**Kick-off: six-rotor inspection aircraft with stabilised camera**

Police, fire and plant-inspection crews want steady zoom video from places that they can't reach safely. We will build a battery hexacopter, 1,100 mm between opposite rotors, with a three-axis gimbal camera under it and an obstacle sensor that looks ahead. Volume is 200 a year. It is a premium product: reliability comes before cost.

**Flight**
- Payload 2 kg at the belly, camera and gimbal included. Take-off mass at most 15 kg.
- Full thrust at least 1.8 times take-off weight; forward speed 20 m/s.
- 41 minutes of hover without the camera, on 1,050 W.
- Used outdoors in rain.

**Camera**
- Pan at least 150 degrees each way, roll 40 each way, tilt from straight down to 40 up, all at 100 degrees a second.
- It stays at least 120 mm off the ground in any attitude.
- Our other payloads hang on four M3 screws, 100 mm apart across the aircraft and 80 along it. Keep that pattern.

**Handling**
- With propellers off it packs into 650 x 600 mm, 650 high, battery fitted.
- One person carries it in one hand.
- A gloved hand changes the battery without tools in under a minute.
- Ready to fly within five minutes of leaving the car.
- It survives a landing at twice its weight on one side of its landing gear.

**Our shop**
We are a machining and assembly shop that buys in electronics and mouldings. A mould has to earn its place at this volume. Our deburring tumbler takes small parts only; anything larger is brushed by hand, so keep large cut parts few and plain.

---

**What the limits ask of each arm**

At 15 kg each rotor lifts 15 x 9.81 / 6 = 24.5 N in hover. Neighbouring rotors stand 550 mm apart, so a 22 inch (559 mm) propeller would strike the next one. An 18 inch one at the same speed gives about 0.9^4, or 66%, of a 20 inch one's thrust. I take a nominal 20 x 7.5 inch: 500 mm across, 50 mm between tips, 52 N at 5,600 rpm. Six give 312 N, 2.1 times the limit weight.

That 52 N sizes the arm. At the fold, 233 mm from the centre, it makes 52 x 0.317 = 16.5 N m; at a side arm's root screws, 52 x 0.4525 = 23.5 N m.

**Two thin plates round a battery bay**

The camera needs the belly, so the battery drops in from above, through the middle of the frame. What is left is a ring. One 3 mm plate would take the root's moment in bending: 23,500 / (46 x 3² / 6) = 340 MPa over the root's width. Two 1.5 mm plates, 38 mm apart, take it as push and pull: 23.5 / 0.0395 = 600 N each, or 9 MPa over the same width. Both are cut from 7075 sheet with the same outline. Six 6061 roots, sawn from one extrusion, stand between them.

**Folding down, not round**

Rigid arms would span over 1,100 mm. If they swung level, each would be 341 mm from hinge to rotor, with the next hinge only 209 mm away, so they would pile up. They fold down instead. The pins sit 409 mm over the floor and the pods reach 382 mm below them, so they hang 27 mm off the floor, the side ones only a few millimetres over the skid tubes.

Each fold is a 12 mm tongue in a slotted ferrule, on a hardened 4 mm pin. The pin doesn't carry flight loads: a screwed sleeve, M38 x 1.5, pulls the joint faces together. Across its 36 mm collar the thrust's moment is 16.5 / 0.036 = 460 N. A disc spring on the pin brakes the arm, so that a released one sinks onto its stop. The price is 12.5 turns a sleeve, and only friction keeps it tight under vibration, which is to be tested. An arm that works loose can bring the aircraft down, so each sleeve needs a spring catch that stops it turning until a thumb lifts it.

A plug in the fold would put 25 A contacts out in the rain. The leads run through unbroken, in 8 mm sleeving, with 45 mm of slack coiled in the tube; folding draws out 38. The carbon tube, 32 x 30 mm, sees at most 22,000 / 732 = 30 MPa, at a side arm's root. Its bore is there for the leads.

**Motor and power**

Full thrust takes 1.2 N m; the motor gives 0.8 continuously and 1.4 at its peak. Hover at 15 kg needs 1.2 x 24.5 / 52 = 0.57 N m. At 170 rpm/V, 37 V gives 6,290 rpm unloaded, which leaves 11% for losses at 5,600; a nearly empty pack won't reach full thrust.

In fast flight the blades bend the shaft with an estimated 3.4 N m on every turn. That is 160 MPa in 6 mm, reversing, and the edge of the bell's press fit can double it, so the shaft is hardened 420 stainless; its fatigue life has to be worked out and tested. The two 696 bearings, 18 mm apart, see about 190 N each from it, and the lower one takes the thrust as well.

Ten 27 Ah cells hold 37 x 27 = 999 Wh. Six arms at 25 A and the rest make 153 A, under the pack's 200 A limit. Each arm has its own 40 A fuse, so a fault in one leaves five running.

**A handle that carries everything**

The pack's lid is also the aircraft's handle. Two printed rockers run the pack's length with a hook at each end. At the limit the four hooks lift 9.9 kg of aircraft, 24 N each. Squeezing two pads frees them, even in mid-carry, and the aircraft would fall on someone's feet. The hooks need upright lips that catch behind the teeth under hanging weight, with enough play to drop clear when the aircraft stands on its skids; only then may the pads work.

**Legs that miss the camera**

Level and panning, the lens hood sweeps 108 mm round the pan axis. Upright rear legs under their brackets would stand inside that circle. Leaning 20 degrees, the struts pass it with over 25 mm to spare and set the skids 478 mm wide. A landing at twice weight on one skid puts 147 N on each strut: 147 x 0.117 = 17 N m at the clamp, 52 MPa in a 22 x 20 carbon tube.

**Direct-drive gimbal**

Geared motors would bring backlash into a zoomed picture. All three axes are direct, and the pan axis goes through the centre of mass of what it turns. About 1.2 kg at a 70 mm radius, brought to 130 degrees a second in 0.1 s, takes 0.13 N m; the pan motor peaks at 0.28. Roll carries less on the same cartridge. Tilt turns about 0.6 kg at 40 mm: 0.02 N m, against 0.04 rated. Pan and roll run on a 6805 and a 6801, tilt on two 6800s. Four silicone balls isolate the gimbal, and two posts catch it if a ball pulls out. Its harness runs through the hollow shafts.

**How it is made at 200 a year**

Moulds go to the two hull shells, battery case and lid, and to pieces needed four or six times an aircraft: pod shell, pod cover and skid tee. A formed sheet skin would be cheaper to tool, but can't give the shells their screw bosses and latch teeth. Their tall walls have 0.6 degrees of draft or more. Latches, bay liner, sensor housing and small covers are sintered nylon, which needs no tool. Ferrules are 7075, sawn from an extrusion with the hinge's rib on it, then turned and milled. The gimbal's drives, arms and camera housing are turned or milled 6061, with their bearing seats cut in one chucking where they can be. Tubes, motor stators, propellers, connectors, cells, radios and the zoom camera are bought. Once their leads are soldered on, the hull's boards are brushed with acrylic varnish, with contacts and the satellite antenna masked.

**Assembly and service**

Roots and radios go on the lower plate, then the upper plate, boards and tray. Each finished arm feeds its plugs through stub and root before its pin goes in. Then come the shells, legs, gimbal and sensor head, and last the battery and propellers. To change an arm, take out the battery and eight shell screws, lift the upper shell and unplug its satellite receiver, pull the arm's two plugs and free its leads, unscrew the sleeve, take off the hinge nut and draw the pin.

**Check against the brief**

- Rotor spacing: met, 1,100 mm.
- Packed size: met, about 570 x 540 mm and 576.5 high, sensor head on, within 650 x 600 and 650 high.
- Take-off mass: the budget is 5.0 + 5.1 + 1.275 = 11.4 kg with camera. I estimate about 13.1 kg, which has to be weighed. Filled up to 2 kg of payload, that is 13.8 kg, only 8% under the limit of 15, so it isn't shown until the scales say so.
- Payload: 2 kg with the gimbal counted in, which has a budget of 1.275 kg; not shown before take-off mass and thrust are measured. A load on top of the camera gets only what is left under 2 kg.
- Thrust: 2.1 times weight at 15 kg, on a calculated propeller; to be tested, also for the 1.8 times on a nearly empty pack.
- Hover: 1,050 W missed on paper; the 41 minutes are to be tested. At about 11.8 kg without the gimbal, ideal power is some 730 W. At 60% overall efficiency that is 1,200 W, so 1,050 W will probably be missed; 41 minutes would take 820 of the 999 Wh. 1,050 W gives 630 W of ideal power, enough for 11.8 x (630 / 730)^(2/3) = 10.7 kg. I see no cheap way to shed 1.1 kg, so I ask the buyer: will some 1,200 W do if the 41 minutes are kept? The 60% is a guess, so a new limit can be set only once hover is measured.
- 20 m/s: to be tested.
- Camera travel: met; pan 170 each way (150 asked), roll 45 each way (40), tilt from 90 down to 45 up (90 and 40). 130 degrees a second: to be tested, and so is the picture's steadiness at full zoom.
- Ground clearance: met, 227 - 73 = 154 mm at worst, against 120.
- Payload pattern: met, M3 at 100 x 80.
- One-hand carrying: missed while squeezed pads can drop the aircraft; its weight in one hand is to be tested at full mass.
- Battery change: no tools; the time with gloves is to be tested.
- Five minutes to ready: to be tested. Six sleeves take 75 turns, and six propellers go on.
- Hard landing: the struts hold, as carbon tube takes several hundred MPa in bending against their 52; the rest of the landing gear and its fixings are to be tested.
- Rain: seals, potted speed controller terminals, varnished boards and drained pods, but the hull is vented, and the gimbal relies on narrow gaps. To be tested, and I claim no protection class.
- Obstacle sensing: to be tested.
- Reliability: missed while only friction keeps the arms' sleeves from working loose.
- Large cut parts: met; four flat plates are brushed by hand, the two of the frame, the tray and the cell cover.
- Cost: not costed, so it isn't shown that the seven moulds earn their place at 200 a year; their tooling has to be priced against other ways of making the pieces.

**Open points**

The model that follows doesn't have these yet:
- Sleeve catches: no release without them. To be worked out are notches in the sleeve's rim and a spring that a glove can lift, in the 23 mm between a front arm's port and its sleeve. A sleeve comes tight anywhere in its turn, so even with 36 notches it could back off 10 degrees, or 0.04 mm.
- Lipped hooks: no release without them. A barb reaches 3.1 mm, and 0.7 mm of side play each way leaves 1.7 for lip and tooth together. Barbs over 0.6 mm longer need more than the latches' 6 degrees of swing. With 0.9 mm to drop clear, a 1 mm lip lets the aircraft hang 1.9 mm below the pack, but the deck seal is squeezed only 1.3, so it would open. Barb, swing and seal have to be worked out together.
- Hover power: unchanged so far; release waits for the measured power and the buyer's answer.

design.py (build123d, millimetres) builds the pieces and their assembly, and ends with product, the parts list, where each made piece names the folder of its shop programs. Its other words: bodies: what moves as one, the first standing still; joins: how the copies of a body hold; joints: a tree, each at 0 in the pose drawn; stops: copies that meet at the end of a range; couples: gears, screws, belts and cables; springs: their two ends; cables: drawn only; order: each copy with the way it comes from, and how far; show: about six seconds of the product at work; carries: the load of its use; yearly: how many are made in a year; spec: the ratings, loads, sizes and flows of such a product; drives: what moves each axis; tools: tool points with their payload; balances: it walks, flies, swims or balances. Part 1 of 5:

FILE: design.py
"""Industrial hexacopter, 1100 mm wheelbase, with obstacle sensor and three-axis zoom gimbal. The nose points to -y."""
import functools
import math

from build123d import *


# ---- Airframe
ROTOR_R, ARM_Z, ARMS = 550, 434, 6
HEIGHT, BELLY_Z = 576.5, 370.9
TUBE_D, TUBE_WALL, GLUE = 32, 1, 0.1
CLEAR = {2: 2.4, 2.5: 2.9, 3: 3.4, 4: 4.5}  # clearance holes, ISO 273 medium
PITCH = {2: 0.4, 2.5: 0.45, 3: 0.5, 4: 0.7, 6: 0.75}  # the antenna's M6 is a fine thread
INSERT_D, INSERT_L, INSERT_MOUTH = 4, 5.7, 4.04
DRAFT = 0.6  # on all mouldings
SLOPE = math.tan(math.radians(DRAFT))
TIGHT = 0.005  # on the radius of a bearing's seats: k5 and N7

# ---- Hull: level outlines (z, half width, half width of the nose flat, nose y, side from y, side to y, tail y)
SKIN, UPPER_SKIN, DECK_SINK, SEAM = 2, 2.4, 2, 0.7  # the deck is sunk inside a lip, for its seal
DECK_Z, DECK, TOWER_Y = 511, UPPER_SKIN + DECK_SINK, 130
HULL_BELLY = [(BELLY_Z, 67, 45, -150, -122, 100, 142), (390, 91, 47, -186.2, -128, 98, 168), (409, 113, 45, -186.5, -116, 98, 180), (420, 117, 45, -186.7, -114.8, 98, 181.7), (ARM_Z, 119, 45, -187, -114, 98, 183)]
HULL_WAIST = [HULL_BELLY[-1], (453, 118, 45, -186.6, -114, 98, 182.5)]  # the shells part on the arms' axes, so that the ports draw
HULL_EDGE = [HULL_WAIST[-1], (459, 115.5, 45, -185.7, -114, 99, 182), (463, 111, 44, -184, -115, 102, 181.5)]
HULL_SHOULDER = [HULL_EDGE[-1], (492, 71, 36, -168, -126, 138, 179)]
HULL_NECK = [HULL_SHOULDER[-1], (501, 61, 33.5, -162.5, -128, 146, 178), (DECK_Z, 55, 31, -155.5, -128, 150, 177)]
HULL_SPINE = [HULL_NECK[-1], (522, 51.5, 28, -145, -119, 151, 176), (533, 48.5, 25, -133, -107, 152, 175), (544, 45.5, 21.5, -119, -92, 153, 174), (554, 42.5, 18, -103, -75, 154, 173),
              (563, 38.5, 14.5, -85, -56, 154, 172), (570, 31, 12.5, -63, -36, 155, 171), (574.5, 20.5, 10, -40, -18, 157, 170), (HEIGHT, 8, 5, -20, -4, 160, 169)]
ARM_PORT, PORT_RIM, PORT_RIM_R = 38.6, 44, {1: 186, 2: 186, 4: 192, 5: 192}  # the corner arms' ports have raised rims, which end at these radii
SHELL_SCREWS = [(s * x, y) for x, y in ((48, -174), (110, -42), (110, 42), (110, 93)) for s in (1, -1)]
SHELL_BOSS, SHELL_SEAT, SHELL_WELL = 9, 3, 6.2  # boss diameter; the lower boss's floor under the screw, and the well that leads to it
KEEL, KEEL_BACK, KEEL_BOSS = [(BELLY_Z, 20, -185.8), (390, 27.4, -186.2)], -145, (8, 12)  # level outlines (z, half width, nose y); boss: diameter and height
KEEL_RIB, KEEL_RIB_END = 1.6, -158
CHIN, CHIN_Y, CHIN_R = (124, 40, 14), -133, 4  # the belly's square front corners stand out of its slope
GRILLE_SLOTS, GRILLE_PITCH, GRILLE_SLOT, GRILLE_Z, GRILLE_PANEL = 16, 4.5, (2.2, 35), 412.5, (76, 39, 0.5)  # the slots lie in a sunk panel
TAIL_VENTS, TAIL_VENT, TAIL_VENT_AT = 8, (2.2, 22), (0, 156)

# ---- Centre frame
PLATE = 1.5
ROOT_W, ROOT_H, ROOT_L, ROOT_WAIST = 46, 38, 28, (31, 13)  # the waist is a circle: its centre and radius
ROOT_COLLAR, ROOT_BORE, ROOT_STOP, ROOT_FLUTE = (36, 14), 28, 2, (11.5, 4)  # four flutes lighten it: place across, radius
ROOT_R = [84, 133, 133, 84, 133, 133]
ROOT_SCREWS, ROOT_THREAD, ROOT_PIN_X = [(x, y) for x in (6, 21) for y in (-19, 19)], 7.5, 13.5  # a set screw pins the stub, and so sets the rotor upright
LOWER_Z, UPPER_Z, TRAY_Z = ARM_Z - ROOT_H / 2 - PLATE, ARM_Z + ROOT_H / 2, 377
FRAME_EDGE = [(40, -177), (66, -164), (104, -132), (111, -104), (111, 104), (104, 126), (62, 158), (26, 172)]
BAY, BAY_R = (105.2, 240), 16  # wide corners, as the arms pull on the plates there
LINER, LINER_R, LINER_WALL, LINER_TOP = (102.4, 237.2), 14.6, 1, 473.5  # the bay's wall, inside
LINER_FLARE, LINER_LEDGE = (1.5, 4), (2, 1.2)  # each: how far out, how high
CLIP_X, CLIP_Y, CLIP_RIB, CLIP_LEVELS = 55.3, (-84, -28, 28, 84), (3, 5), (463, 466.4, 470.3)  # rib: reach beyond the leads, thickness; levels: front arm's signal, side arm's, feed
LINER_SCREWS = [(s * CLIP_X, y) for s in (-1, 1) for y in CLIP_Y[1:3]]
ARM_SOCKETS, ARM_GROMMETS = [(66, -96), (74, -34), (84, 46)], [(66, -64), (72, 0), (66, 100)]  # for the right front, side and rear arm; the sockets' mouths face aft
ARM_ROWS = [(1, 1), (1, 2), (-1, 2), (-1, 1), (-1, 0), (1, 0)]  # each arm's side, and its row from the front
ARM_PLUG, ARM_POLES, ARM_SOCKET_L, ARM_SOCKET_WALL = (7, 13, 13), 6, 16, 1  # plug: width, height, length; it passes grommet, root and stub; plus lies over minus
ARM_SOCKET_FOOT, ARM_SOCKET_SCREWS = (21, 12, 4.2), [(x, -ARM_SOCKET_L / 2) for x in (-7.5, 7.5)]
GROMMET, COVER_GROMMET = (17, 14, 20, 1), (6, 4, 9, 1.5)  # hole, bore, lips, their thickness
BOSS_ROOM, FLANK_NOTCH_R = SHELL_BOSS / 2 + 1.5, 22
TRAY, TRAY_SPACERS = (127, 232), [(x, y) for x in (-58.5, 58.5) for y in (-108, 108)]
BELLY_SPACERS = [(x, y) for x in (-58.5, 58.5) for y in (-56, 56)]
TRAY_WINDOW, TRAY_WINDOW_Y = (50, 60), (-72, 0, 72)
PAD, PAD_X = (14, 210, 2), 34
NOSE_LEADS, NOSE_LEAD_SLOT, RADIO_LEAD, LEAD_HOLE = (0, -167), (20, 12), (0, 146), 12  # wide enough for the leads' plugs
GIMBAL_SOCKET, SENSOR_SOCKET, BELLY_SOCKET, BELLY_NUT = (58.5, -34), (0, -149), (9, 11, 1.5, 16), (9, 11, 2)  # socket: thread, flange, its height, depth
BELLY_PLUG, ELBOW_PLUG = (9, 22), (9, 9, 4.5, 12)  # diameter, length; the elbow's outlet: how far down, how far out

# ---- Arm fold, measured from the joint face on the tube's axis
JOINT_R = 233
PIN_X, PIN_Z, PIN_D = -24, -25, 4
PIN_HEAD, PIN_SLOT, PIN_THREAD = (6, 0.5), (1, 1), (21.4, 29)  # head: its hole in the near cheek, how far it stands out; slot: width, depth; M4: from, to
PIN_PLAY = (0.05, 0.1)  # in the cheeks and in the tongue, so that the joint's faces meet first
# A disc spring under the pin's nut squeezes the tongue between the pin's head and a bronze washer with 500 N. That brakes the fold with 0.8 N m, so that an arm that is let go sinks onto its stop
DISC_SPRING, FRICTION_WASHER, WASHER_SEAT = (4.2, 10, 0.6, 0.85, 0.66), (4.1, 8, 0.5), (8.2, 0.4)  # spring: inside, outside, sheet, free height, working height
RING_D, RIB_W, RIB_Z, RIB_FILLET = 38.4, 22, -33, 2  # the solid extrusion that both ferrules are cut from
TONGUE_BORE, SPIGOT_BORE, SPIGOT_BORE_X, TONGUE_TOP, TONGUE_FILLET = 14, 25, 8, -6, 6.5
FERRULE_X, FERRULE_D, STUB_END, LUG_X, LUG_R, LUG_ROOT = -58, 37.4, -30, (-33, -18), 5, -20.5
CHEEK = [(LUG_X[0], LUG_ROOT), (PIN_X - LUG_R - 1, PIN_Z - 1), (PIN_X - LUG_R + 2, PIN_Z - LUG_R), (PIN_X + LUG_R - 1.5, PIN_Z - LUG_R), (LUG_X[1], PIN_Z), (LUG_X[1], LUG_ROOT)]
# The sleeve screws onto the fixed ferrule's nose, and its lip pulls on the arm ferrule's collar, so that it draws the joint's faces together.
THREAD_D, THREAD_PITCH, THREAD_END, THREAD_RELIEF, NOSE_BORE = 38, 1.5, -13, 35.8, 29  # M38 x 1.5
COLLAR_D, TONGUE_D = 36.3, 34  # the sleeve's thread passes over both
TONGUE_W, TONGUE_PLAY, HEEL, HEEL_Z, HEEL_R, HEEL_BREAK, SLOT_R = 12, 0.2, 4.5, -32, 7, 1, 2.1
FLANGE_X, SPIGOT_END = 10, 45
FERRULE_SCREW_X, SPIGOT_SCREW_X, ANTENNA_SEAT, ANTENNA_HOLE = -44, 36.6, (10, -17.5), 6.2
SLEEVE_D, SLEEVE_X, SLEEVE_TURNS, SLEEVE_GROOVE, SLEEVE_GROOVE_AT = 42.5, (-17.5, 15.5), 12.5, 0.5, 25
SLEEVE_BORE, SLEEVE_RELIEF, SLEEVE_LIP, O_GROOVE = 36.4, (38.4, 0.5, 3.5), 32.3, (34.5, 2)  # relief: diameter, from, to
O_RING, O_RING_X = (32, 1.5), 13
LEAD_IN = 0.5
SOCKET_R, SPIGOT_R = (TUBE_D + GLUE) / 2, (TUBE_D - GLUE) / 2 - TUBE_WALL
FIXED_OUTSIDE = [(FERRULE_D / 2 - 1.5, FERRULE_X), (FERRULE_D / 2, FERRULE_X + 2.5), (FERRULE_D / 2, LUG_X[0])]
FIXED_NOSE = [(THREAD_RELIEF / 2, 0), (THREAD_D / 2, -1.1), (THREAD_D / 2, THREAD_END), (THREAD_RELIEF / 2, THREAD_END - 2), (THREAD_RELIEF / 2, LUG_X[1])]
FIXED_SOCKET = [(SOCKET_R + LEAD_IN, FERRULE_X), (SOCKET_R, FERRULE_X + LEAD_IN), (SOCKET_R, STUB_END), (NOSE_BORE / 2, STUB_END)]
FIXED_BORE = [(NOSE_BORE / 2 + 1, 0), (NOSE_BORE / 2, -1), (NOSE_BORE / 2, STUB_END)]
ARM_SPIGOT = [(SPIGOT_R - LEAD_IN, SPIGOT_END), (SPIGOT_R, SPIGOT_END - LEAD_IN), (SPIGOT_R, FLANGE_X), (COLLAR_D / 2 - 0.4, FLANGE_X), (COLLAR_D / 2, FLANGE_X - 0.4)]
ARM_NECK = [(COLLAR_D / 2, 0.5), (TONGUE_D / 2, -1.5), (TONGUE_D / 2, PIN_X + LUG_R)]
ARM_BORE = [(SPIGOT_BORE / 2 + LEAD_IN, SPIGOT_END), (SPIGOT_BORE / 2, SPIGOT_END - LEAD_IN), (SPIGOT_BORE / 2, SPIGOT_BORE_X), (TONGUE_BORE / 2, SPIGOT_BORE_X - 4)]
SLEEVE_OUTSIDE = [(SLEEVE_D / 2 - 0.8, SLEEVE_X[0]), (SLEEVE_D / 2, SLEEVE_X[0] + 0.8), (SLEEVE_D / 2, FLANGE_X + 1), (20, 12.4), (19, 12.4), (19, SLEEVE_X[1] - 0.8), (18.2, SLEEVE_X[1])]
POWER_LEAD, SIGNAL_LEAD, FEED_LEAD, COAX = 3.3, 2, 3, 1.8  # 14 AWG; a pair, or four fine cores; up to seven cores; RG178
POWER_WAY, SIGNAL_WAY, COAX_WAY = (4, 1), 7, -4.5  # where the leads lie in a tube
LEAD_BUSH, POD_BUSH_X, SOCKET_BUSH, FERRULE_BUSH = (30.4, 2.5), -86, (30.4, 5), (11, TONGUE_BORE - GLUE, SPIGOT_BORE_X)
CONDUIT, CONDUIT_X, CONDUIT_GRIP = 8, (-38, 66), 0.4  # braided sleeving round the leads in the fold, where it bends to a radius of 27 inside the tongue's slot

# ---- Pod and motor, measured from where the rotor's axis crosses the arm's
NECK_D, NECK_X, TUBE_END, NECK_SCREW_X, NECK_SEAT = 35.5, (-70.5, -45), -48, -62, (5, 17.4)
MOUNT_Z, MOUNT_END, MOUNT_BORE, MOUNT_WINDOW, MOUNT_HOLE = (0.5, 6), 24, 24, (-45, -28, 22, 3.5), 13
MOUNT_BOSS, BOARD_Z, BOARD = 6.4, -2, 1.6
DIODE_ROOM, DIODE_ROOM_DEPTH = (-32, -15, 14, 3.5), 1  # under the mount, over the speed controller's surge diode: limits in x, width, radius
ESC_SCREWS, COVER_SCREWS = [(-19, -11), (19, 11)], [(-19, 11), (19, -11)]
MOTOR_SCREWS = [(8.84 * i, 8.84 * j) for i in (-1, 1) for j in (-1, 1)]  # four M3 on a 25 circle
MOUNT_OUTSIDE = [(NECK_D / 2 - LEAD_IN, NECK_X[0]), (NECK_D / 2, NECK_X[0] + LEAD_IN), (NECK_D / 2, MOUNT_END)]
MOUNT_SOCKET = [(SOCKET_R + LEAD_IN, NECK_X[0]), (SOCKET_R, NECK_X[0] + LEAD_IN), (SOCKET_R, TUBE_END), (MOUNT_BORE / 2, TUBE_END)]
POD_WALL, POD_SEAM, POD_TAIL, POD_MOUTH, POD_PORT = 1.6, -4, -50, 63.6, 35.9
# level outlines (z, half width, nose x, half width of the nose flat, half width of the tail)
POD_SIDE = [(POD_SEAM, 36.8, 40.6, 11.5, 20), (3, 36.6, 40.4, 11.5, 19.6), (10, 36.3, 40.1, 11.5, 17.8)]
POD_CROWN = [POD_SIDE[-1], (14.5, 36, 38.2, 12, 15), (18.5, 35.4, 36, 12.5, 11)]
POD_RIM = [POD_CROWN[-1], (21, 33.4, 33.6, 11.5, 7)]
POD_FLOOR = [(-19.8, 26, 26, 8, 7.5), (-16.5, 31, 32, 9.5, 12.5), (-11, 34.6, 37.3, 10.8, 17), POD_SIDE[0]]
POD_SLITS, POD_SLIT, POD_SLIT_X, POD_SLIT_Y = (3.5, 9.5, 15.5), 1.3, (-11, 22), (23, 45)
POD_SCREWS, POD_BOSS = [(35.5, 0), (-35, -21), (-35, 21)], 4.8
POD_VENTS, POD_VENT, POD_VENT_PITCH = 5, (22, 2), 5  # in the floor: air goes through and rain runs out
HEAT_PAD, HEAT_PAD_Y = (28, 15, 3), -10  # between the transistors and the motor mount
FEED_SEAL, PHASE_SEAL = ((-31.5, -24.2), (-13, 7.5), (-7.8, 0.4)), ((-12.5, 12.5), (-32.2, -20.6), (-4.8, -0.4))  # silicone over the speed controller's terminals: limits in x, y and z
MOTOR_D, STATOR_D, STATOR_Z, STATOR_BORE, SLOTS, POLES = 62, 55, (11, 21), 20, 24, 28
COIL_R, COIL_Z, RING_Z, RING_STEEL, AIR_GAP = (17.5, 26.5), (8, 24.5), (10, 23), 59.6, 0.4
ROTOR_BEARING, ROTOR_BEARING_Z, BELL_Z, BELL_BOSS = (6, 15, 5, 8.9), (6, 24), (29.5, 34), (9.8, 39.5)  # 696; the boss round the shaft: diameter, top
BASE_OUTSIDE = [(15.5, MOUNT_Z[1]), (16, MOUNT_Z[1] + 0.5), (16, STATOR_Z[0]), (9.98, STATOR_Z[0]), (9.98, 28), (9.5, 28.5)]
ROTOR_SEAT_R = ROTOR_BEARING[1] / 2 - TIGHT
BASE_TOP_SEAT = [(7.8, 28.5), (ROTOR_SEAT_R, 28.2), (ROTOR_SEAT_R, ROTOR_BEARING_Z[1]), (6.5, ROTOR_BEARING_Z[1])]
BASE_LOW_SEAT = [(7.8, MOUNT_Z[1]), (ROTOR_SEAT_R, MOUNT_Z[1] + 0.3), (ROTOR_SEAT_R, ROTOR_BEARING_Z[0] + 5), (6.5, ROTOR_BEARING_Z[0] + 5)]
BELL_SPIGOT = [(RING_STEEL / 2 - 0.33, STATOR_Z[1]), (RING_STEEL / 2 - 0.03, STATOR_Z[1] + 0.3), (RING_STEEL / 2 - 0.03, RING_Z[1]), (MOTOR_D / 2, RING_Z[1]), (MOTOR_D / 2, 26)]
BELL_TOP = [(MOTOR_D / 2, 26), (27, 30.8), (27, 31.5), (15, BELL_Z[1]), (BELL_BOSS[0] / 2, BELL_Z[1]), (BELL_BOSS[0] / 2, BELL_BOSS[1])]
BELL_CUP = [(28.4, STATOR_Z[1]), (28.4, 26.5), (25.5, BELL_Z[0]), (3, BELL_Z[0])]
BELL_WINDOWS, BELL_WINDOW, BELL_WINDOW_R, BELL_WINDOW_Z = 20, (2.5, 6.6), 28.45, 25
SHAFT_HEAD, SHAFT_END, SHAFT_PRESS, CLIP, SHIM = (9.98, 1.3), 3.5, 6.02, (5, 11, 0.7), (6, 8.5, 0.5)  # the head centres the quick release
SHAFT_RELIEF = (5.6, 0.8)  # the grinding wheel's run-out under the head: diameter, width
HUB_SCREWS, HUB_D, HUB_BORE, HUB_SEAT_Z, PROP_Z = [(8.2 * i, 8.2 * j) for i in (-1, 1) for j in (-1, 1)], 30, 10, (36, 41), 46
CCW, CW = 1, -1  # seen from above
HUB_DOGS, HUB_DOG, PROP_PILOT = {CCW: 2, CW: 3}, (6.7, 8.3, 2.4, 2), {CCW: (4, 4), CW: (6, 2)}  # neither hand fits the other; dog: radii, width, height; pilot: diameter, height
HUB_LEVER = [(9.5, 36.6), (16, 36.3), (18.2, 37.8), (19.4, 44.6), (17.5, 46), (13, 45.6), (9.5, 45.6)]
PROP_SCREWS, PROP_HUB, CAP = [(-6, 0), (6, 0)], (24, 23, 4.4), (20, 2.6, 1.2)  # hub: length, width, height; cap: diameter, height, counterbore
# blade stations (radius, leading edge y, trailing edge y, leading edge z, trailing edge z, thickness, land)
BLADE = [(12, 11.5, -11.5, 2.2, 2.2, 4.4, 2.8), (24, 12, -12, 2.5, 1.7, 4.3, 2.4), (38, 14.3, -15, 3.7, 0.1, 4, 1.6), (52, 16, -20, 6, -2, 3.8, 1.1), (68, 17.3, -26.3, 8.5, -3.7, 3.6, 0.9),
         (86, 18, -28, 9.8, -4.2, 3.4, 0.9), (110, 18.2, -26.3, 9.4, -2.9, 3.1, 0.9), (140, 17.8, -22.3, 8, -0.7, 2.7, 0.9), (170, 17.1, -18.2, 6.8, 0.5, 2.3, 0.9), (200, 15.7, -14.2, 5.5, 0.9, 2, 0.9),
         (225, 13.5, -11.5, 4.6, 1.2, 1.7, 0.9), (242, 10.4, -9.8, 3.9, 1.3, 1.5, 0.9), (250, 4, -9, 3.1, 1.5, 1.3, 0.9)]
CAMBER = 0.04

# ---- Landing gear; socket and tee are measured along the strut
LEG_AT, LEG_Y, LEG_LEAN = (90, 384), 75, 20
STRUT_D, SKID_D, SKID_L, FOAM_D, FOAM_BORE, FOAM_L, PLUG_HEAD = 22, 20, 450, 29, 19.6, 128, 1.5
LEG_L = (LEG_AT[1] - FOAM_D / 2) / math.cos(math.radians(LEG_LEAN))
BRACKET, BRACKET_W, BRACKET_ROOF, BRACKET_SCREWS = [(-12, 29.5), (-12, -11), (20, -11), (20, 29.5)], 18, 8, [(-6, 0), (14, 0)]
PILLAR, PILLAR_X, PILLAR_WINDOW = (30, 8), (BRACKET_SCREWS[0][0] + BRACKET_SCREWS[1][0]) / 2, (13, (10.5, 27.5))  # windows: diameter, heights
TANG, TANG_TOP, TANG_BOLTS = (22, 10), 4, [(-4.5, -3), (6.5, -3)]
BRACKET_SLOT, CUP_BORE = TANG[1] + 0.1, 22.05
CUP_D, CUP_Z, CUP_FLOOR, CUP_LUG, CUP_FILLET, CUP_BOLTS = 27, (-52, -24), 3, (21.5, 11), 3.2, [(-17.5, -46), (-17.5, -36)]
SLIT, SLIT_SAW, SLIT_END = 1.5, 40, (-30.5, -38)
TEE_D, TEE_L, TEE_CUP, TEE_Z, TEE_LUG, TEE_BOLT, TEE_SLIT_Z = 26, 44, 25.6, (13, 38), (22, 9, 12), (-17.5, 31.5), 19
TEE_SCREW_Y, TEE_BOSS = 17.5, (5.5, 14.5)  # boss: diameter, and its top over the skid's axis
ANTENNA_NUT, ANTENNA_STUD = (6, 8, 2), 6.5  # thread, across flats, height
ANTENNA = [(0, ANTENNA_STUD), (3, ANTENNA_STUD), (3, 0), (4.8, 0), (4.8, -1.5), (3.4, -4), (3.4, -15), (2.6, -15), (2.6, -17), (3.4, -17), (3.4, -84), (2.4, -88), (0, -88)]

# ---- Battery
CASE, CASE_R, CASE_Z, CASE_NOSE, CASE_FLANGE = (101.2, 236), 14, TRAY_Z + PLATE + PAD[2], (40, -146, 486), 2.5  # at the rim; nose: width, front, underside
LID_Z, WELL_Z, WELL_Y, HANDLE_HALF = DECK_Z + SEAM, 533, 106, 13.2
WELL_EDGE, WELL_COVE = [(HANDLE_HALF, -25), (15, -70), (18.2, -95), (29, -140)], [(0, 12), (1.5, 4), (5, 0)]  # the wells run out round at the front; cove: height, width
GRIP_Y, GRIP_TOP, BULKHEAD, WELL_PLATE = (-92, 62), [(58, 560), (-40, 559), (-80, 547)], 1.5, (46, 1.5)  # plate: width, thickness
LID_SCREWS, LID_BOSS, LID_PLAY = [((0, 121.5), 531), ((-26, -121.5), 523), ((26, -121.5), 523)], 7, 0.15  # each screw's place, and the level where its bosses meet
CELL, CELLS, CELL_TAB, CELL_TAB_Y, LINK = (8.6, 217, 120), 10, (5, 30, 1.5), 85, (13.6, 24, 0.5)
CELL_PAD, SIDE_PAD, CELL_PAD_AT, CELL_PAD_SINK = (110, 20, 10), (110, 20, 7), (26, 92), 0.18  # soft strips beside the stack's corners, and how much of them sinks in; its faces have 5 a side to swell into
COVER_PAD, COVER_PAD_Y, COVER_GAP, CELL_COVER = (80, 12, 5), (-25, 5), 3.6, (CASE[0] - 2 * SKIN - 0.4, CASE[1] - 2 * SKIN - 0.4)
SENSE_SLOT, SENSE_Y, MAIN_SLOT, MAIN_SLOT_AT, MAIN_SLOT_TURN = (76, 6), 44, (19, 7), (36, -86), 30  # the leads' ways through the cell cover
BMS, BMS_Y, BMS_LIFT, BMS_SCREWS = (78, 100, 8), -10, 8, [(x, y) for x in (-28, 28) for y in (-30, 30)]
BUTTON_AT, BUTTON = (23, 55), (16, 18, 1.5, 16)  # button: thread, bezel, its height, depth
BUTTON_NUT, WELL_FLOOR, CASE_LEAD_IN = (BUTTON[0], 19, 3), 2.5, 1.2
# The seal is squeezed 1.3, and 0.6 at the least when tray, pads and mouldings all stray one way; it is so soft that the pack's weight seats it.
SEAL, SEAL_EDGES = 4, [((30.8, -154.6), (46.1, -145.1), (54.1, -128), TOWER_Y), ((30.2, -151.5), (43.7, -143), (51.3, -128), 127.2)]  # outer and inner edge: the arc round the nose, and the back

# Each latch is a rocker that runs the pack's length, with a hook at each end. The four hooks carry the aircraft when it is lifted by the handle.
LATCH_AXIS, LATCH_SHAFT, LATCH_SWING, LATCH_PLAY = (38, 523), 8, 6, 0.2
LUG, LUG_Y, KEEPER = (13, 3), (116, 119), (33, 2)  # the case's bearings: width, height over the axis; the lid's ribs over them: from x, thickness
HOOK_Y, HOOK_WAY, DECK_WAY = (119.5, 126), (37, 49.3), 50.8  # the hooks swing out this far in the case, and their lower ends this far in the deck
BARB_Z, BARB_PLAY = 488, 0.9  # a pack that stands 0.7 high still latches; released, the barbs clear the deck by 1.3, and pack and shafts have 0.7 of side play
TOOTH_X, TOOTH_ENDS = (37.6, 40), (-170, 132)  # ribs under the upper shell's deck, which the hooks catch
HOOK = [(40.5, 526), (46, 517), (46, BARB_Z), (44, BARB_Z - 12), (41.5, BARB_Z - 12), (TOOTH_X[0], BARB_Z - 1), (TOOTH_X[0], BARB_Z), (40.7, BARB_Z), (40.7, 514.5), (35, 520.5)]  # its ramp is 20 degrees
STEM, STEM_AT, STEM_TOP, STEM_STOP_Y = 6, (25.5, 99.5), 548, (92, 95)
STEM_PLAY = 0.3  # in the grip's socket, filled with glue
STEM_HOLE, STEM_COLLAR, SKIRT_ROOM = ((20.5, 28.9), (96, 103)), (1.2, 5), ((18.9, 32.1), (94.4, 104.6), 540.6)  # a collar round the stem's hole, under the grip's skirt, keeps rain out
GRIP_X, GRIP_Z, GRIP_LIP, GRIP_BACK = (16.5, 18.6), 535.3, 2, WELL_Y - 0.3  # the grip's inner face at its foot and at the top
GRIP_FOOT = [(GRIP_X[0], 68), (20, 68), (31, 88), (45, 99), (45, GRIP_BACK), (GRIP_X[0], GRIP_BACK)]
SPRING_X, SPRING_AT, LATCH_SPRING, FINGER_W = 12, (113, 541), (0.8, 8, 34, 10), 5.4  # spring: wire, outside, free length, coils
FINGER = [(40, 526), (SPRING_X + 3, 544), (SPRING_X + 3, 537), (36, 520)]

# ---- Electronics
POWER_BOARD, POWER_Y, POWER_LIFT, POST_STUD = (110, 48, 2), -147, 5, 8
POWER_CORNER, POWER_NOTCH = (14, 8), (20, 11)  # its front corners clear the shell's bosses, and leads go down through the notch
POWER_SCREWS = [(s * x, y) for s in (-1, 1) for x, y in ((36, -19), (24, 19))]
PLUG, PLUG_Y, PLUG_PINS, PLUG_PIN, SOCKET_PIN = (30, 12, 12), -135, (-7.5, 7.5), (7, 11), (4.3, 3, 4.5)  # solder pin: diameter, length, its hole
DATA_PINS, DATA_PIN, DATA_TAIL = [(0, -3), (0, 3)], (1.5, 8), (0.8, 1)  # CAN, from the pack's management board; tail: diameter, its hole
POWER_PADS, POWER_PAD_X = [-130, -136, -142, -148, -154, -160], 50.5
FLIGHT_PLUG, SPARE_PLUG, GIMBAL_PLUG, VIDEO_PLUG, SENSOR_PLUG = (-32, -138.5), (32.3, -156), (32.3, -138.5), (-5, -152.5), (4.7, -152.5)
FLIGHT_BOARD, FLIGHT_Y, BOBBIN = (72, 40, BOARD), 146, (8, 8)
# Board and weight, 45 g on four gel mounts of 0.5 N/mm, ring at 34 Hz and lower: a tenth of the blades' 112 Hz gets through.
FLIGHT_WEIGHT, WEIGHT_WINDOW, FLIGHT_SPACER = (44, 41, 2), (16, 12), (3.2, 6, 3)
FLIGHT_SCREWS, SIGNAL_Y = [(x, y) for x in (-17, 17) for y in (-15.5, 15.5)], [136, 146, 156]
ESC_D, ESC_TAIL, ESC_PADS, PHASE_PADS = 62, -30, [(-26.6, -4), (-26.6, 4)], [(-9, 23), (0, 24), (9, 23)]
ESC_SIGNAL_PADS, FLIGHT_FEED_X, GNSS_LEAD_Y = [(-26.4, 10.8), (-27.4, 8.2)], 24, 160  # the throttle's pad lies 12 from the feed's, behind two of ground
RADIO, RADIO_Y, RADIO_SCREWS = (60, 34, 16), (-144, 144), [(-25, 0), (25, 0)]
GNSS, GNSS_AT, GNSS_EARS = (36, 32, 10), (0, 152, 552), [(-23, 0), (23, 0)]

# ---- Obstacle sensor
HEAD_Z, HEAD_WALL, HEAD_FLOOR, HEAD_BACK = (287, 322), 2, 1.5, -202.6
HEAD_BLENDS, HEAD_SEAM = (0.8, 1.2), (0.6, 0.4)  # lower and upper edge; the seam round its middle: width, depth
HEAD_EDGE = [(19, HEAD_BACK), (38, -232), (43, -232), (45, -223), (79, -223), (79, -264.6), (47, -264.6), (30, -240), (24, -240), (19, -245.6)]
HEAD_EYES = [(62.5, -264.6, -281, -285), (8.3, -245.6, -255, -258.5)]  # x, face, end of the cone, front
HEAD_CONES = [([-62.5, 62.5], 29.8, 11.2), ([0], 36.8, 27.8)]  # one round each stereo lens and one round the rangefinder's pair: x, width at the foot and at the end
EYE_D, WINDOW, LENS_D, LENS_Z = 16, (12, 1), 10, 304.5
LENS_PLAY = (0.2, 0.4)  # round a stereo lens, and round the rangefinder's two, which go in together
HEAD_SCREWS, HEAD_BOLTS = [(73, -229), (-73, -229), (21, -216), (-21, -216)], [(-5, 314), (5, 314)]
BAND_W, BAND_SCREWS, BAND_LEAD_Z = 19, [(-5.5, -176), (5.5, -176)], 300
BAND_FRONT = [(-193.5, 354.5), (-194.5, 338), (HEAD_BACK, HEAD_Z[1])]
BAND_BACK = [(HEAD_BACK, 293), (-197, 293), (-197, 319), (-188, 329), (-181, 352), (-181, 366), (-159, 366), (-159, BELLY_Z), (KEEL[0][2], BELLY_Z), (KEEL[0][2], 354.5)]

# ---- Gimbal
PAN_Y = 36  # the pan axis goes through the centre of mass of all that it turns
HANGER_POSTS, POST, TILT_Z = [(x, y) for x in (-50, 50) for y in (-40, 40)], (10, 16), 227
POSTS = [(x, y + PAN_Y) for x, y in HANGER_POSTS]
HANGER, HANGER_WINDOW, HANGER_Z = (114, 94), (56, 64), TRAY_Z - POST[1] - PLATE
DAMPERS, DAMPER = [(x, y) for x in (-34, 34) for y in (-38, 38)], (15, 11, 8, 12)  # ball, gap, neck, lip
CARRIER, CARRIER_Z = (88, 92), HANGER_Z - DAMPER[1] - PLATE
CATCHES, CATCH, CATCH_HOLE, CATCH_WASHER = [(-34, 0), (34, 0)], (6, 15), 9, (3.7, 11, 0.8)  # posts that catch the gimbal if a damper pulls out
CONTROLLER, CONTROLLER_FEET = (48, 48, 5), [(-20, -20), (20, 20)]
CAN, CAN_R, CAN_WALL, CAN_RIM = (52.6, 57, 15), 4, 1.5, (1.5, 1.1)  # the controller's cover, which stands in the hanger's window; rim: how far out, how thick
CAN_SEAL, CAN_SCREWS, CAN_BOSS, CAN_LEAD_AT = (2, 1.4), [(0, -33.5), (0, 33.5)], (6, 7), (12, 7.2)  # seal: free and squeezed
DRIVE_D, DRIVE_L, DRIVE_CASE = 48, 40, 34  # pan and roll cartridge, from its back to its output face
DRIVE_FEET, DRIVE_LEAD_AT, DRIVE_LEAD_HOLE = [(x, y) for x in (-8.5, 8.5) for y in (-13, 13)], (0, 15.5), 5
DRIVE_BOLTS, DRIVE_CAP_R, DRIVE_BORE = [(x, y) for x in (-6, 6) for y in (-6, 6)], 22, 8
DRIVE_MOTOR, DRIVE_MOTOR_Z = (40, 8, 3.6, 25.5, 17), 15  # outside, stack, end winding, stator bore, rotor bore
FRONT_BEARING, FRONT_BEARING_Z, REAR_BEARING, REAR_BEARING_Z = (25, 37, 7, 28.8), 29, (12, 21, 5, 14.9), 2.5  # 6805, 6801
SLIDING, WAVE_WASHER = 0.01, (16.8, 20.6, 0.25, 1)  # on the radius of the outer rings' seats, G6; the rear ring floats on a wave washer: inside, outside, sheet, working height
(FRONT_JOURNAL_R, FRONT_SEAT_R), (REAR_JOURNAL_R, REAR_SEAT_R) = ((b[0] / 2 + TIGHT, b[1] / 2 + SLIDING) for b in (FRONT_BEARING, REAR_BEARING))
WAVE_WASHER_Z, WAVE_SQUEEZE = REAR_BEARING_Z - WAVE_WASHER[3], 0.2
DRIVE_OUTSIDE = [(DRIVE_D / 2 - 0.5, 0), (DRIVE_D / 2, 0.5), (DRIVE_D / 2, DRIVE_CASE)]
DRIVE_INSIDE = [(20.4, DRIVE_CASE), (20.03, DRIVE_CASE - 0.4), (20.03, DRIVE_MOTOR_Z), (19, DRIVE_MOTOR_Z), (19, 7), (10.8, 7), (REAR_SEAT_R, 6.7), (REAR_SEAT_R, WAVE_WASHER_Z), (8.25, WAVE_WASHER_Z), (8.25, 0)]
DRIVE_CAP_OUTSIDE = [(19.7, FRONT_BEARING_Z), (20, FRONT_BEARING_Z + 0.3), (20, DRIVE_CASE), (DRIVE_D / 2, DRIVE_CASE), (DRIVE_D / 2, 37)]
DRIVE_CAP_INSIDE = [(18.8, FRONT_BEARING_Z), (FRONT_SEAT_R, FRONT_BEARING_Z + 0.3), (FRONT_SEAT_R, 36), (16.5, 36), (16.5, 37)]
DRIVE_SHAFT_REAR = [(5.7, REAR_BEARING_Z), (REAR_JOURNAL_R, 2.8), (REAR_JOURNAL_R, 7.5), (7.2, 7.5), (7.2, 8.7), (8.48, 9.3), (8.48, 25), (11, 25), (11, 27.2), (13.8, 27.2), (13.8, FRONT_BEARING_Z)]
DRIVE_SHAFT_FRONT = [(13.8, FRONT_BEARING_Z), (FRONT_JOURNAL_R, FRONT_BEARING_Z), (FRONT_JOURNAL_R, DRIVE_L - 0.5), (12, DRIVE_L)]
PAN_Z, ROLL_Y = CARRIER_Z - DRIVE_L, 84.5
PAN_ARM, PAN_ARM_R, PAN_ARM_ENDS, GROOVE, GROOVE_SAW = (26, 10), 34, (13, 19), (4, 6), 25  # width and thickness; inner bend; overhang at each end
PAN_ARM_SEAT = 3.4  # counterbores for the shaft's screws
HARNESS_LID, REBATE, REBATE_END = 1.2, (9, 1.2 + GLUE), 22  # flush lids close the harness's ways; the pan arm's lies in a rebate that ends behind the roll drive
PAN_STOP_ANGLE, STOP_Z, STOP_R, PAN_PIN = 73, 27, 26.6, (4, 26)  # a screw head on each drive, and pins, keep a hand from winding the harness off
ROLL_STOP_ANGLE, ROLL_PIN, ROLL_PIN_Y = 60, (4, 32), ROLL_Y - 16.5  # from the screw to each of the yoke's two pins
CABLE_BUSH, BAND_BUSH, BUSH_HOLE = (6, 8, 3.5), (6, 8, 6), 8.1
YOKE_R, YOKE_Y, YOKE_H, YOKE_HUB, YOKE_CHANNEL = (50, 64), ROLL_Y - 63, 16, (28, 26), (5, 2.5)  # channel: width, and its roof over the axis
YOKE_CREST = (54, 17)  # holds the stop pins: width, height over the axis
BARREL_D, BARREL_X, EYE_FILLET, EYE_ROOM, EYE_FLOOR, EYE_LID = 34, 31.7, 4.2, 28.8, 2, (30, 1.5)
EYE_SPIGOT, EYE_GROOVE, EYE_RING = (28.7, 2.6), (27.1, 1.3), (27, 1)
EYE_MOUTH, EYE_MOUTH_ANGLE = 29.4, 30  # leads the lid's O-ring into the eye
BARREL_SCREWS = [(12 * math.cos(a), 12 * math.sin(a)) for a in (math.radians(d) for d in (30, 150, 270))]
BARREL_LEAD_AT, BARREL_L = (0, 12), YOKE_R[0] - BARREL_X
# The barrels slide on their bearings: pushed in against the camera, they enter the yoke with 1.4 to spare. A cap through each eye then pilots its barrel.
# On the motor's side the outer ring stands on a shim and is bonded; on the other it floats on a wave washer.
TILT_MOTOR, TILT_MOTOR_Z, TILT_BEARING, TILT_BEARING_Z = (29, 5, 2.1, 19, 13), 9.4, (10, 19, 5, 12.9), 2.8  # from the barrel's outer end; 6800
TILT_WASHER, TILT_OVERHANG, BARREL_FLOOR, LEAD_SLEEVE = (15.4, 18.6, 0.25, 1), 1, 7, (1.5, 2.5)  # the rotor overhangs its stack
CAP_END, CAP_FLANGE, CAP_BORE = TILT_BEARING_Z - TILT_WASHER[3], (28.4, 1), 15
TILT_JOURNAL_R, TILT_SEAT_R = TILT_BEARING[0] / 2 + TIGHT, TILT_BEARING[1] / 2 + SLIDING
BARREL_INSIDE = [(14.9, BARREL_L), (14.53, BARREL_L - 0.4), (14.53, TILT_MOTOR_Z), (13.6, TILT_MOTOR_Z), (13.6, BARREL_FLOOR), (TILT_SEAT_R, BARREL_FLOOR), (TILT_SEAT_R, 0.3), (TILT_SEAT_R + 0.3, 0)]
BEARING_CAP = [(9.2, CAP_END), (9.485, CAP_END - 0.3), (9.485, -EYE_FLOOR), (CAP_FLANGE[0] / 2, -EYE_FLOOR), (CAP_FLANGE[0] / 2, -EYE_FLOOR - CAP_FLANGE[1])]
TRUNNION = [(4.7, TILT_BEARING_Z), (TILT_JOURNAL_R, 3.1), (TILT_JOURNAL_R, 7.8), (6.1, 7.8), (6.48, 8.4), (6.48, 17), (13.8, 17), (13.8, 19), (5.98, 19), (5.98, 20.7), (5.7, 21)]
EYE_HOLE, TRUNNION_PILOT, TRUNNION_BORE, TRUNNION_SCREWS = TILT_BEARING[1], 12, 6, [(10.8, 0), (-10.8, 0), (0, 10.8), (0, -10.8)]
CAMERA, CAMERA_R, CAMERA_WALL, CAMERA_Y, CAMERA_CORNER = 62, 10, 2, (-48.5, 47.5), 13  # the length behind the tilt axis balances the camera
CAMERA_SCREWS, CAMERA_FRONT, CAMERA_BACK = [(x, z) for x in (-24.5, 24.5) for z in (-24.5, 24.5)], 3, 6.5
HOOD, GLASS, FINS, FIN_L = (46, 40, 18), (43, 2), (7, 3, 2), 48  # hood: outside, bore, length; fins: grooves, width, depth
GLASS_SEAT = (GLASS[0] + 0.4, GLASS[1] + 2)
ZOOM, ZOOM_Y, ZOOM_SCREWS, ZOOM_FOOT = (46, 50), (-38, 44), [(0, -22.5), (0, 27.5)], (20, 64)
ZOOM_TRIM, CAMERA_SENSOR, CAMERA_SENSOR_Y = 2, (20, 20, 3), 35  # slots let the zoom block move this far each way, which trims the balance by 0.9


def outline(points, plane=Plane.XY, radius=0):
    """A polygon as a sketch, its corners rounded if a radius is given."""
    area = sum(a[0] * b[1] - b[0] * a[1] for a, b in zip(points, [*points[1:], points[0]]))
    with BuildSketch(plane) as sketch:
        Polygon(*(points if area > 0 else points[::-1]), align=None)
        if radius:
            fillet(sketch.vertices(), radius)
    return sketch.sketch


def both_sides(half):
    return [*half, *((-x, y) for x, y in reversed(half))]


def about_z(profile):
    """The half section (radius, z) of a piece that is turned about z."""
    return outline(profile, Plane.XZ)


def about_x(profile):
    return outline([(x, r) for r, x in profile])


def rod(d, z0, z1, spots=((0, 0),), plane=Plane.XY, mode=Mode.ADD, taper=0):
    """Cylinders square to a plane, from z0 to z1; with a taper they narrow toward z1."""
    way = plane.z_dir * math.copysign(1, z1 - z0)
    end = d / 2 - abs(z1 - z0) * math.tan(math.radians(taper))
    places = [Plane(plane.from_local_coords((x, y, z0)), x_dir=plane.x_dir, z_dir=way) for x, y in spots]
    add([Solid.make_cone(d / 2, end, abs(z1 - z0), p) if taper else Solid.make_cylinder(d / 2, abs(z1 - z0), p) for p in places], mode=mode)


def bore(d, z0, z1, spots=((0, 0),), plane=Plane.XY, taper=0):
    rod(d, z0, z1, spots, plane, Mode.SUBTRACT, taper)


def block(x, y, z, mode=Mode.ADD):
    """A box between the limits given for each axis."""
    add(Solid.make_box(*(abs(b - a) for a, b in (x, y, z)), Plane((min(x), min(y), min(z)))), mode=mode)


def span(size, middle=0):
    return middle - size / 2, middle + size / 2


def core_depth(m, depth):
    """How deep the tap drill goes, at full diameter, under a blind thread."""
    return depth + 3 * PITCH[m]


def tapped(m, z, depth, spots, plane=Plane.XY):
    """Blind threads from level z; a negative depth goes down."""
    way, core = math.copysign(1, depth), m - PITCH[m]
    end = z + way * core_depth(m, abs(depth))
    bore(m, z, z + depth, spots, plane)
    bore(core, z, end, spots, plane)
    bore(core, end, end + way * core * 0.29, spots, plane, taper=59)


def countersunk(m, z, way, spots, plane=Plane.XY):
    """The seat of an ISO 10642 head at level z, opening against `way`."""
    bore(2.24 * m, z, z + way * 0.62 * m, spots, plane, taper=45)


def turned_by(spots, degrees, shift=(0, 0)):
    c, s = math.cos(math.radians(degrees)), math.sin(math.radians(degrees))
    return [((x + shift[0]) * c - (y + shift[1]) * s, (x + shift[0]) * s + (y + shift[1]) * c) for x, y in spots]


def moved(spots, dx, dy):
    return [(x + dx, y + dy) for x, y in spots]


def inset(rows, wall, signs):
    """The same level outlines one wall further in; signs says which way each size moves."""
    out = []
    for k, row in enumerate(rows):
        a, b = rows[max(k - 1, 0)], rows[min(k + 1, len(rows) - 1)]
        out.append((row[0], *(v + s * wall * math.hypot(1, (q - p) / (b[0] - a[0])) for v, s, p, q in zip(row[1:], signs, a[1:], b[1:]))))
    return out


ALONG_Y = Plane((0, 0, 0), x_dir=(1, 0, 0), z_dir=(0, -1, 0))  # spots are (x, z); its level is -y


# ---------------------------------------------------------------- Shells

def hull_level(z, w, flat, nose, side0, side1, tail):
    def half(s):
        corner = [(flat, nose), (flat + 0.42 * (w - flat), nose + 0.06 * (side0 - nose)), (w, side0 - 0.45 * (side0 - nose)), (w, side0)]
        rear = [(w, side1), (w, side1 + 0.68 * (tail - side1)), (0.5 * w, tail), (0, tail)]
        return [Edge.make_bezier(*((s * x, y, z) for x, y in corner)), Edge.make_line((s * w, side0, z), (s * w, side1, z)), Edge.make_bezier(*((s * x, y, z) for x, y in rear))]
    return Face(Wire([Edge.make_line((-flat, nose, z), (flat, nose, z)), *half(1), *half(-1)[::-1]]))


HULL_IN = (-1, -0.3, 1, 0, 0, -1)


@functools.cache
def upper_hull(wall=0):
    """The body above the seam, spine included; with a wall, the room in it."""
    bands = [HULL_WAIST, HULL_EDGE, HULL_SHOULDER, HULL_NECK, HULL_SPINE[:-1] if wall else HULL_SPINE]
    rows = sorted({row for band in bands for row in band})
    level = {row[0]: row for row in inset(rows, wall, HULL_IN)}
    with BuildPart() as hull:
        for band in bands:
            loft([hull_level(*level[row[0]]) for row in band])
    return hull.part

@functools.cache
def lower_hull(wall=0):
    rows = inset(HULL_BELLY, wall, HULL_IN)
    with BuildPart() as hull:
        loft([hull_level(*row) for row in rows[:3]], ruled=True)
        loft([hull_level(*row) for row in rows[2:]])
        if wall:
            block(span(300), span(400), (BELLY_Z - 1, BELLY_Z + wall), Mode.SUBTRACT)
    return hull.part


def arm_ports():
    for k in range(ARMS):
        bore(ARM_PORT, ROOT_R[k] + ROOT_L - 5, JOINT_R, [(0, ARM_Z)], Plane.YZ.rotated((0, 0, 360 * k / ARMS)))


def port_rims(side):
    """The halves of the corner ports' rims that lie above the seam (side 1) or below it (-1)."""
    with BuildPart() as rims:
        for k, end in PORT_RIM_R.items():
            section = about_x([(0, end - 20), (PORT_RIM / 2, end - 20), (PORT_RIM / 2, end - 1.5), (ARM_PORT / 2 + 0.8, end), (0, end)])
            revolve(ARM[k] * section, Axis.X.located(ARM[k]), side * 180)
    return rims.part


def leaning_cut(y, lean, z=DECK_Z):
    """Takes away all above the level z that lies on one side of a drafted wall; the wall starts at y and leans toward `lean`, where the material stays."""
    top = HEIGHT + 1
    extrude(outline([(y, z), (y + lean * (top - z) * SLOPE, top), (-lean * 250, top), (-lean * 250, z)], Plane.YZ), 150, both=True, mode=Mode.SUBTRACT)


def cored_bosses(outside, mouth, z0, z1, spots):
    """Bosses that widen from their mouths at z0 toward the wall at z1, round holes that narrow."""
    with BuildPart() as bosses:
        rod(outside, z0, z1, spots, taper=-DRAFT)
        bore(mouth, z0, z1, spots, taper=DRAFT)
    return bosses.part


def seal_edge(flat, corner, side, back):
    """What lies inside one edge of the deck's seal."""
    with BuildSketch() as area:
        with BuildLine():
            for s in (-1, 1):
                ThreePointArc(*((s * x, y) for x, y in (flat, corner, side)))
            Polyline(side, (side[0], back), (-side[0], back), (-side[0], side[1]))
            Line((-flat[0], flat[1]), flat)
        make_face()
    return area.sketch


@functools.cache
def upper_shell_body(wall=0):
    """The hull with the deck that the battery's lid covers, and the tower behind it."""
    rims = [] if wall else [port_rims(1)]
    with BuildPart() as body:
        add([upper_hull(wall), *rims])
        leaning_cut(TOWER_Y + wall, 1, DECK_Z - (DECK if wall else 0))
        if not wall:
            extrude(Plane.XY.offset(DECK_Z) * seal_edge(*SEAL_EDGES[0]), DECK_SINK, dir=(0, 0, -1), mode=Mode.SUBTRACT)
    return body.part


def make_upper_shell():
    bosses = cored_bosses(SHELL_BOSS, INSERT_MOUTH, ARM_Z, DECK_Z, SHELL_SCREWS)
    posts = cored_bosses(6, 2.45, GNSS_AT[2], HEIGHT, moved(GNSS_EARS, *GNSS_AT[:2]))  # for the satellite receiver
    with BuildPart() as room:
        add(upper_shell_body(UPPER_SKIN))
        add([bosses, posts], mode=Mode.SUBTRACT)
        for s in (-1, 1):  # the latches' teeth
            for end in TOOTH_ENDS:
                start = math.copysign(CASE[1] / 2 + 1, end)
                with BuildSketch(Plane.XY.offset(DECK_Z - DECK)), Locations((s * sum(TOOTH_X) / 2, (start + end) / 2)):
                    Rectangle(TOOTH_X[1] - TOOTH_X[0], abs(end - start))
                extrude(amount=BARB_Z + BARB_PLAY - DECK_Z + DECK, taper=DRAFT, mode=Mode.SUBTRACT)
    with BuildPart() as shell:
        add(upper_shell_body())
        add(room.part, mode=Mode.SUBTRACT)
        with BuildSketch(Plane.XY.offset(DECK_Z - DECK - 0.1)):  # the battery's way in
            RectangleRounded(CASE[0] + 1, CASE[1] + 2, 1)
            with GridLocations(TOOTH_X[1] + DECK_WAY, sum(HOOK_Y) - 2, 2, 2):  # the hooks' ways
                RectangleRounded(DECK_WAY - TOOTH_X[1], HOOK_Y[1] - HOOK_Y[0] + 3.6, 0.5)
            with Locations((0, CASE_NOSE[1] + 19)):
                RectangleRounded(CASE_NOSE[0] + 2, 40, 3)
        extrude(amount=DECK + 1, mode=Mode.SUBTRACT)
        arm_ports()
    return shell.part


@functools.cache
def lower_shell_body(wall=0):
    """The hull below the seam, with the keel that carries the obstacle sensor."""
    levels = [outline(both_sides([(half - wall, nose + 1.4 * wall), (half - wall, KEEL_BACK)]), Plane.XY.offset(max(z, BELLY_Z + wall))) for z, half, nose in KEEL]
    rims = [] if wall else [port_rims(-1)]
    with BuildPart() as body:
        add([lower_hull(wall), *rims])
        loft(levels, ruled=True)
        with BuildSketch(Plane.XY.offset(BELLY_Z + wall)), Locations((0, CHIN_Y)):
            RectangleRounded(CHIN[0] - 2 * wall, CHIN[1] - 2 * wall, CHIN_R - wall)
        extrude(amount=CHIN[2], taper=-2 * DRAFT)
    return body.part


def lower_shell_wells():
    """The holes that open downward: the wells of the shell screws, and the seats of the keel's inserts."""
    with BuildPart() as wells:
        rod(SHELL_WELL, ARM_Z - SHELL_SEAT, BELLY_Z - 1, SHELL_SCREWS, taper=-DRAFT)
        rod(INSERT_MOUTH, BELLY_Z, BELLY_Z + KEEL_BOSS[1], BAND_SCREWS, taper=DRAFT)
    return wells.part


def nose_grille():
    with BuildPart() as slots:
        with BuildSketch(ALONG_Y.offset(-HULL_BELLY[-1][3] - 2 * SKIN)):
            with Locations((0, GRILLE_Z)), GridLocations(GRILLE_PITCH, 1, GRILLE_SLOTS, 1):
                SlotOverall(GRILLE_SLOT[1], GRILLE_SLOT[0], rotation=90)
        extrude(amount=3 * SKIN)
        with BuildSketch(ALONG_Y.offset(-HULL_BELLY[2][3] - GRILLE_PANEL[2])), Locations((0, GRILLE_Z)):
            RectangleRounded(*GRILLE_PANEL[:2], 2)
        extrude(amount=SKIN)
    return slots.part


def make_lower_shell():
    wells, grille = lower_shell_wells(), nose_grille()
    with BuildPart() as room:
        add(lower_shell_body(SKIN))
        for d, top, spots in ((SHELL_BOSS, ARM_Z, SHELL_SCREWS), (SHELL_BOSS, TRAY_Z, BELLY_SPACERS), (KEEL_BOSS[0], BELLY_Z + KEEL_BOSS[1], BAND_SCREWS)):
            bore(d, top, BELLY_Z, spots, taper=-DRAFT)
        with BuildSketch(Plane.XY.offset(BELLY_Z + KEEL_BOSS[1])):  # ribs spread a knock on the obstacle sensor
            with Locations([(x, KEEL_RIB_END) for x, _ in BAND_SCREWS]):
                Rectangle(KEEL_RIB, KEEL_RIB_END - KEEL[1][2], align=(Align.CENTER, Align.MAX))
            with Locations((0, BAND_SCREWS[0][1]), (0, KEEL_RIB_END)):
                Rectangle(2 * KEEL[1][1], KEEL_RIB)
        extrude(amount=-KEEL_BOSS[1], taper=-DRAFT, mode=Mode.SUBTRACT)
    with BuildPart() as shell:
        add(lower_shell_body())
        add([room.part, wells, grille], mode=Mode.SUBTRACT)
        arm_ports()
        with BuildSketch(Plane.XY.offset(BELLY_Z + SKIN + 25)):
            with Locations(TAIL_VENT_AT), GridLocations(GRILLE_PITCH, 1, TAIL_VENTS, 1):
                SlotOverall(TAIL_VENT[1], TAIL_VENT[0], rotation=90)
        extrude(amount=-30, taper=DRAFT, mode=Mode.SUBTRACT)
        with BuildSketch(Plane.XY.offset(LOWER_Z + 2)):  # the leg brackets pass through
            with Locations([(i * (LEG_AT[0] + (BRACKET[0][0] + BRACKET[2][0]) / 2), j * LEG_Y) for i in (-1, 1) for j in (-1, 1)]):
                RectangleRounded(BRACKET[2][0] - BRACKET[0][0] + 2.2, BRACKET_W + 2.2, 1.2)
        extrude(amount=BELLY_Z - LOWER_Z, taper=DRAFT, mode=Mode.SUBTRACT)
        bore(CLEAR[3], ARM_Z - SHELL_SEAT, ARM_Z, SHELL_SCREWS)
        bore(CLEAR[3], BELLY_Z, TRAY_Z, BELLY_SPACERS, taper=-DRAFT)
        bore(POST[0] + 1, BELLY_Z - 1, TRAY_Z, POSTS)
        bore(BELLY_SOCKET[0] + 0.2, BELLY_Z - 1, TRAY_Z, [GIMBAL_SOCKET, SENSOR_SOCKET])
    return shell.part


def make_deck_seal():
    """The battery lid's rim presses on it, so that no rain runs into the hull"""
    outer, inner = (seal_edge(*edge) for edge in SEAL_EDGES)
    with BuildPart() as seal:
        extrude(outer, SEAL, dir=(0, 0, 1))
        extrude(inner, SEAL, dir=(0, 0, 1), mode=Mode.SUBTRACT)
    return seal.part


# ---------------------------------------------------------------- Battery

def case_body(wall=0):
    """The tub for the cells and the nose that carries the plug; with a wall, the room in them, which runs up through the flange."""
    top = LID_Z + (CASE_FLANGE if wall else 0)
    with BuildPart() as body:
        with BuildSketch(Plane.XY.offset(top)):
            RectangleRounded(CASE[0] - 2 * wall, CASE[1] - 2 * wall, CASE_R - wall)
        extrude(amount=CASE_Z + wall - top, taper=DRAFT)
        if not wall:
            chamfer(body.edges().group_by(Axis.Z)[0], CASE_LEAD_IN)
        with BuildSketch(Plane.XY.offset(top)):
            with Locations((0, CASE_NOSE[1] + 20)):
                RectangleRounded(CASE_NOSE[0] - 2 * wall, 40 - 2 * wall, 4 - wall)
        extrude(amount=CASE_NOSE[2] + wall - top, taper=DRAFT)
    return body.part


def case_wells():
    """The holes for the lid's screws, which open downward."""
    with BuildPart() as wells:
        for spot, z in LID_SCREWS:
            rod(SHELL_WELL, z - SHELL_SEAT, LID_Z, [spot], taper=-DRAFT)
            rod(CLEAR[3], z - SHELL_SEAT, z, [spot])
    return wells.part


def case_lugs():
    """The latches' four bearings, open at the top."""
    (x, z), r, foot = LATCH_AXIS, LATCH_SHAFT / 2 + LATCH_PLAY, LID_Z + CASE_FLANGE
    with BuildPart() as lugs:
        with BuildSketch(Plane.XY.offset(foot)), GridLocations(2 * x, sum(LUG_Y), 2, 2):
            Rectangle(LUG[0], LUG_Y[1] - LUG_Y[0])
        extrude(amount=z + LUG[1] - foot, taper=DRAFT)
        with BuildSketch(ALONG_Y), Locations((-x, z + r), (x, z + r)):
            SlotCenterToCenter(2 * r, 2 * r, rotation=90)
        extrude(amount=TOWER_Y, both=True, mode=Mode.SUBTRACT)
    return lugs.part


def make_battery_case():
    outside, room, wells, lugs = case_body(), case_body(SKIN), case_wells(), case_lugs()
    with BuildPart() as case:
        add(upper_hull(SKIN + LID_PLAY))  # the flange that centres the lid
        block(span(300), (-200, TOWER_Y - SEAM - SKIN - LID_PLAY), (LID_Z, LID_Z + CASE_FLANGE), Mode.INTERSECT)
        for i in (-1, 1):  # the latches' hooks pass through
            for j in (-1, 1):
                block([i * x for x in HOOK_WAY], (j * LUG_Y[1], j * (HOOK_Y[1] + 1.5)), (LID_Z, WELL_Z), Mode.SUBTRACT)
        add(outside)
        add(room, mode=Mode.SUBTRACT)
        add(lugs)
        for spot, z in LID_SCREWS:
            rod(SHELL_BOSS, z, LID_Z + CASE_FLANGE, [spot], taper=-DRAFT)
        add(wells, mode=Mode.SUBTRACT)
        block(span(PLUG[0] + 0.2), span(PLUG[1] + 0.2, PLUG_Y), (CASE_NOSE[2], CASE_NOSE[2] + SKIN), Mode.SUBTRACT)
    return case.part


def well_level(z, wider, cove):
    """The right one of the two wells for the fingers, beside the handle."""
    *edge, (x, y) = moved(WELL_EDGE, -wider, 0)
    with BuildSketch(Plane.XY.offset(z)) as level:
        with BuildLine():
            Spline(*edge, tangents=[(0, -1), (0.17, -1)])
            Spline(edge[-1], (x + cove, y), tangents=[(0.17, -1), (0.3 + cove / 30, -1)])
            Polyline((x + cove, y), (60, y), (60, WELL_Y + wider), (edge[0][0], WELL_Y + wider), edge[0])
        make_face()
    return level.sketch


def wells(z0, z1, wall=0, slope=SLOPE, coves=((0, 0),)):
    levels = [well_level(z0 + up, wall + up * slope, cove) for up, cove in (*coves, (z1 - z0, 0))]
    with BuildPart() as both:
        loft(levels, ruled=True)
        mirror(about=Plane.YZ)
    return both.part


@functools.cache
def lid_body(wall=0):
    cut = wells(WELL_Z - WELL_FLOOR, HEIGHT + 1, wall) if wall else wells(WELL_Z, HEIGHT + 1, coves=WELL_COVE)
    with BuildPart() as body:
        add(upper_hull(wall))
        block(span(300), span(400), (ARM_Z - 1, LID_Z), Mode.SUBTRACT)
        leaning_cut(TOWER_Y - SEAM - wall, -1)
        add(cut, mode=Mode.SUBTRACT)
        if not wall:
            with BuildSketch(Plane.XY.offset(WELL_Z)):  # the collars round the latches' stems
                add(stem_holes(STEM_COLLAR[0]))
            extrude(amount=STEM_COLLAR[1], taper=DRAFT)
    return body.part


def stem_holes(wider=0):
    x, y = STEM_HOLE
    with BuildSketch() as holes, Locations((-sum(x) / 2, sum(y) / 2), (sum(x) / 2, sum(y) / 2)):
        RectangleRounded(x[1] - x[0] + 2 * wider, y[1] - y[0] + 2 * wider, 0.5 + wider)
    return holes.sketch
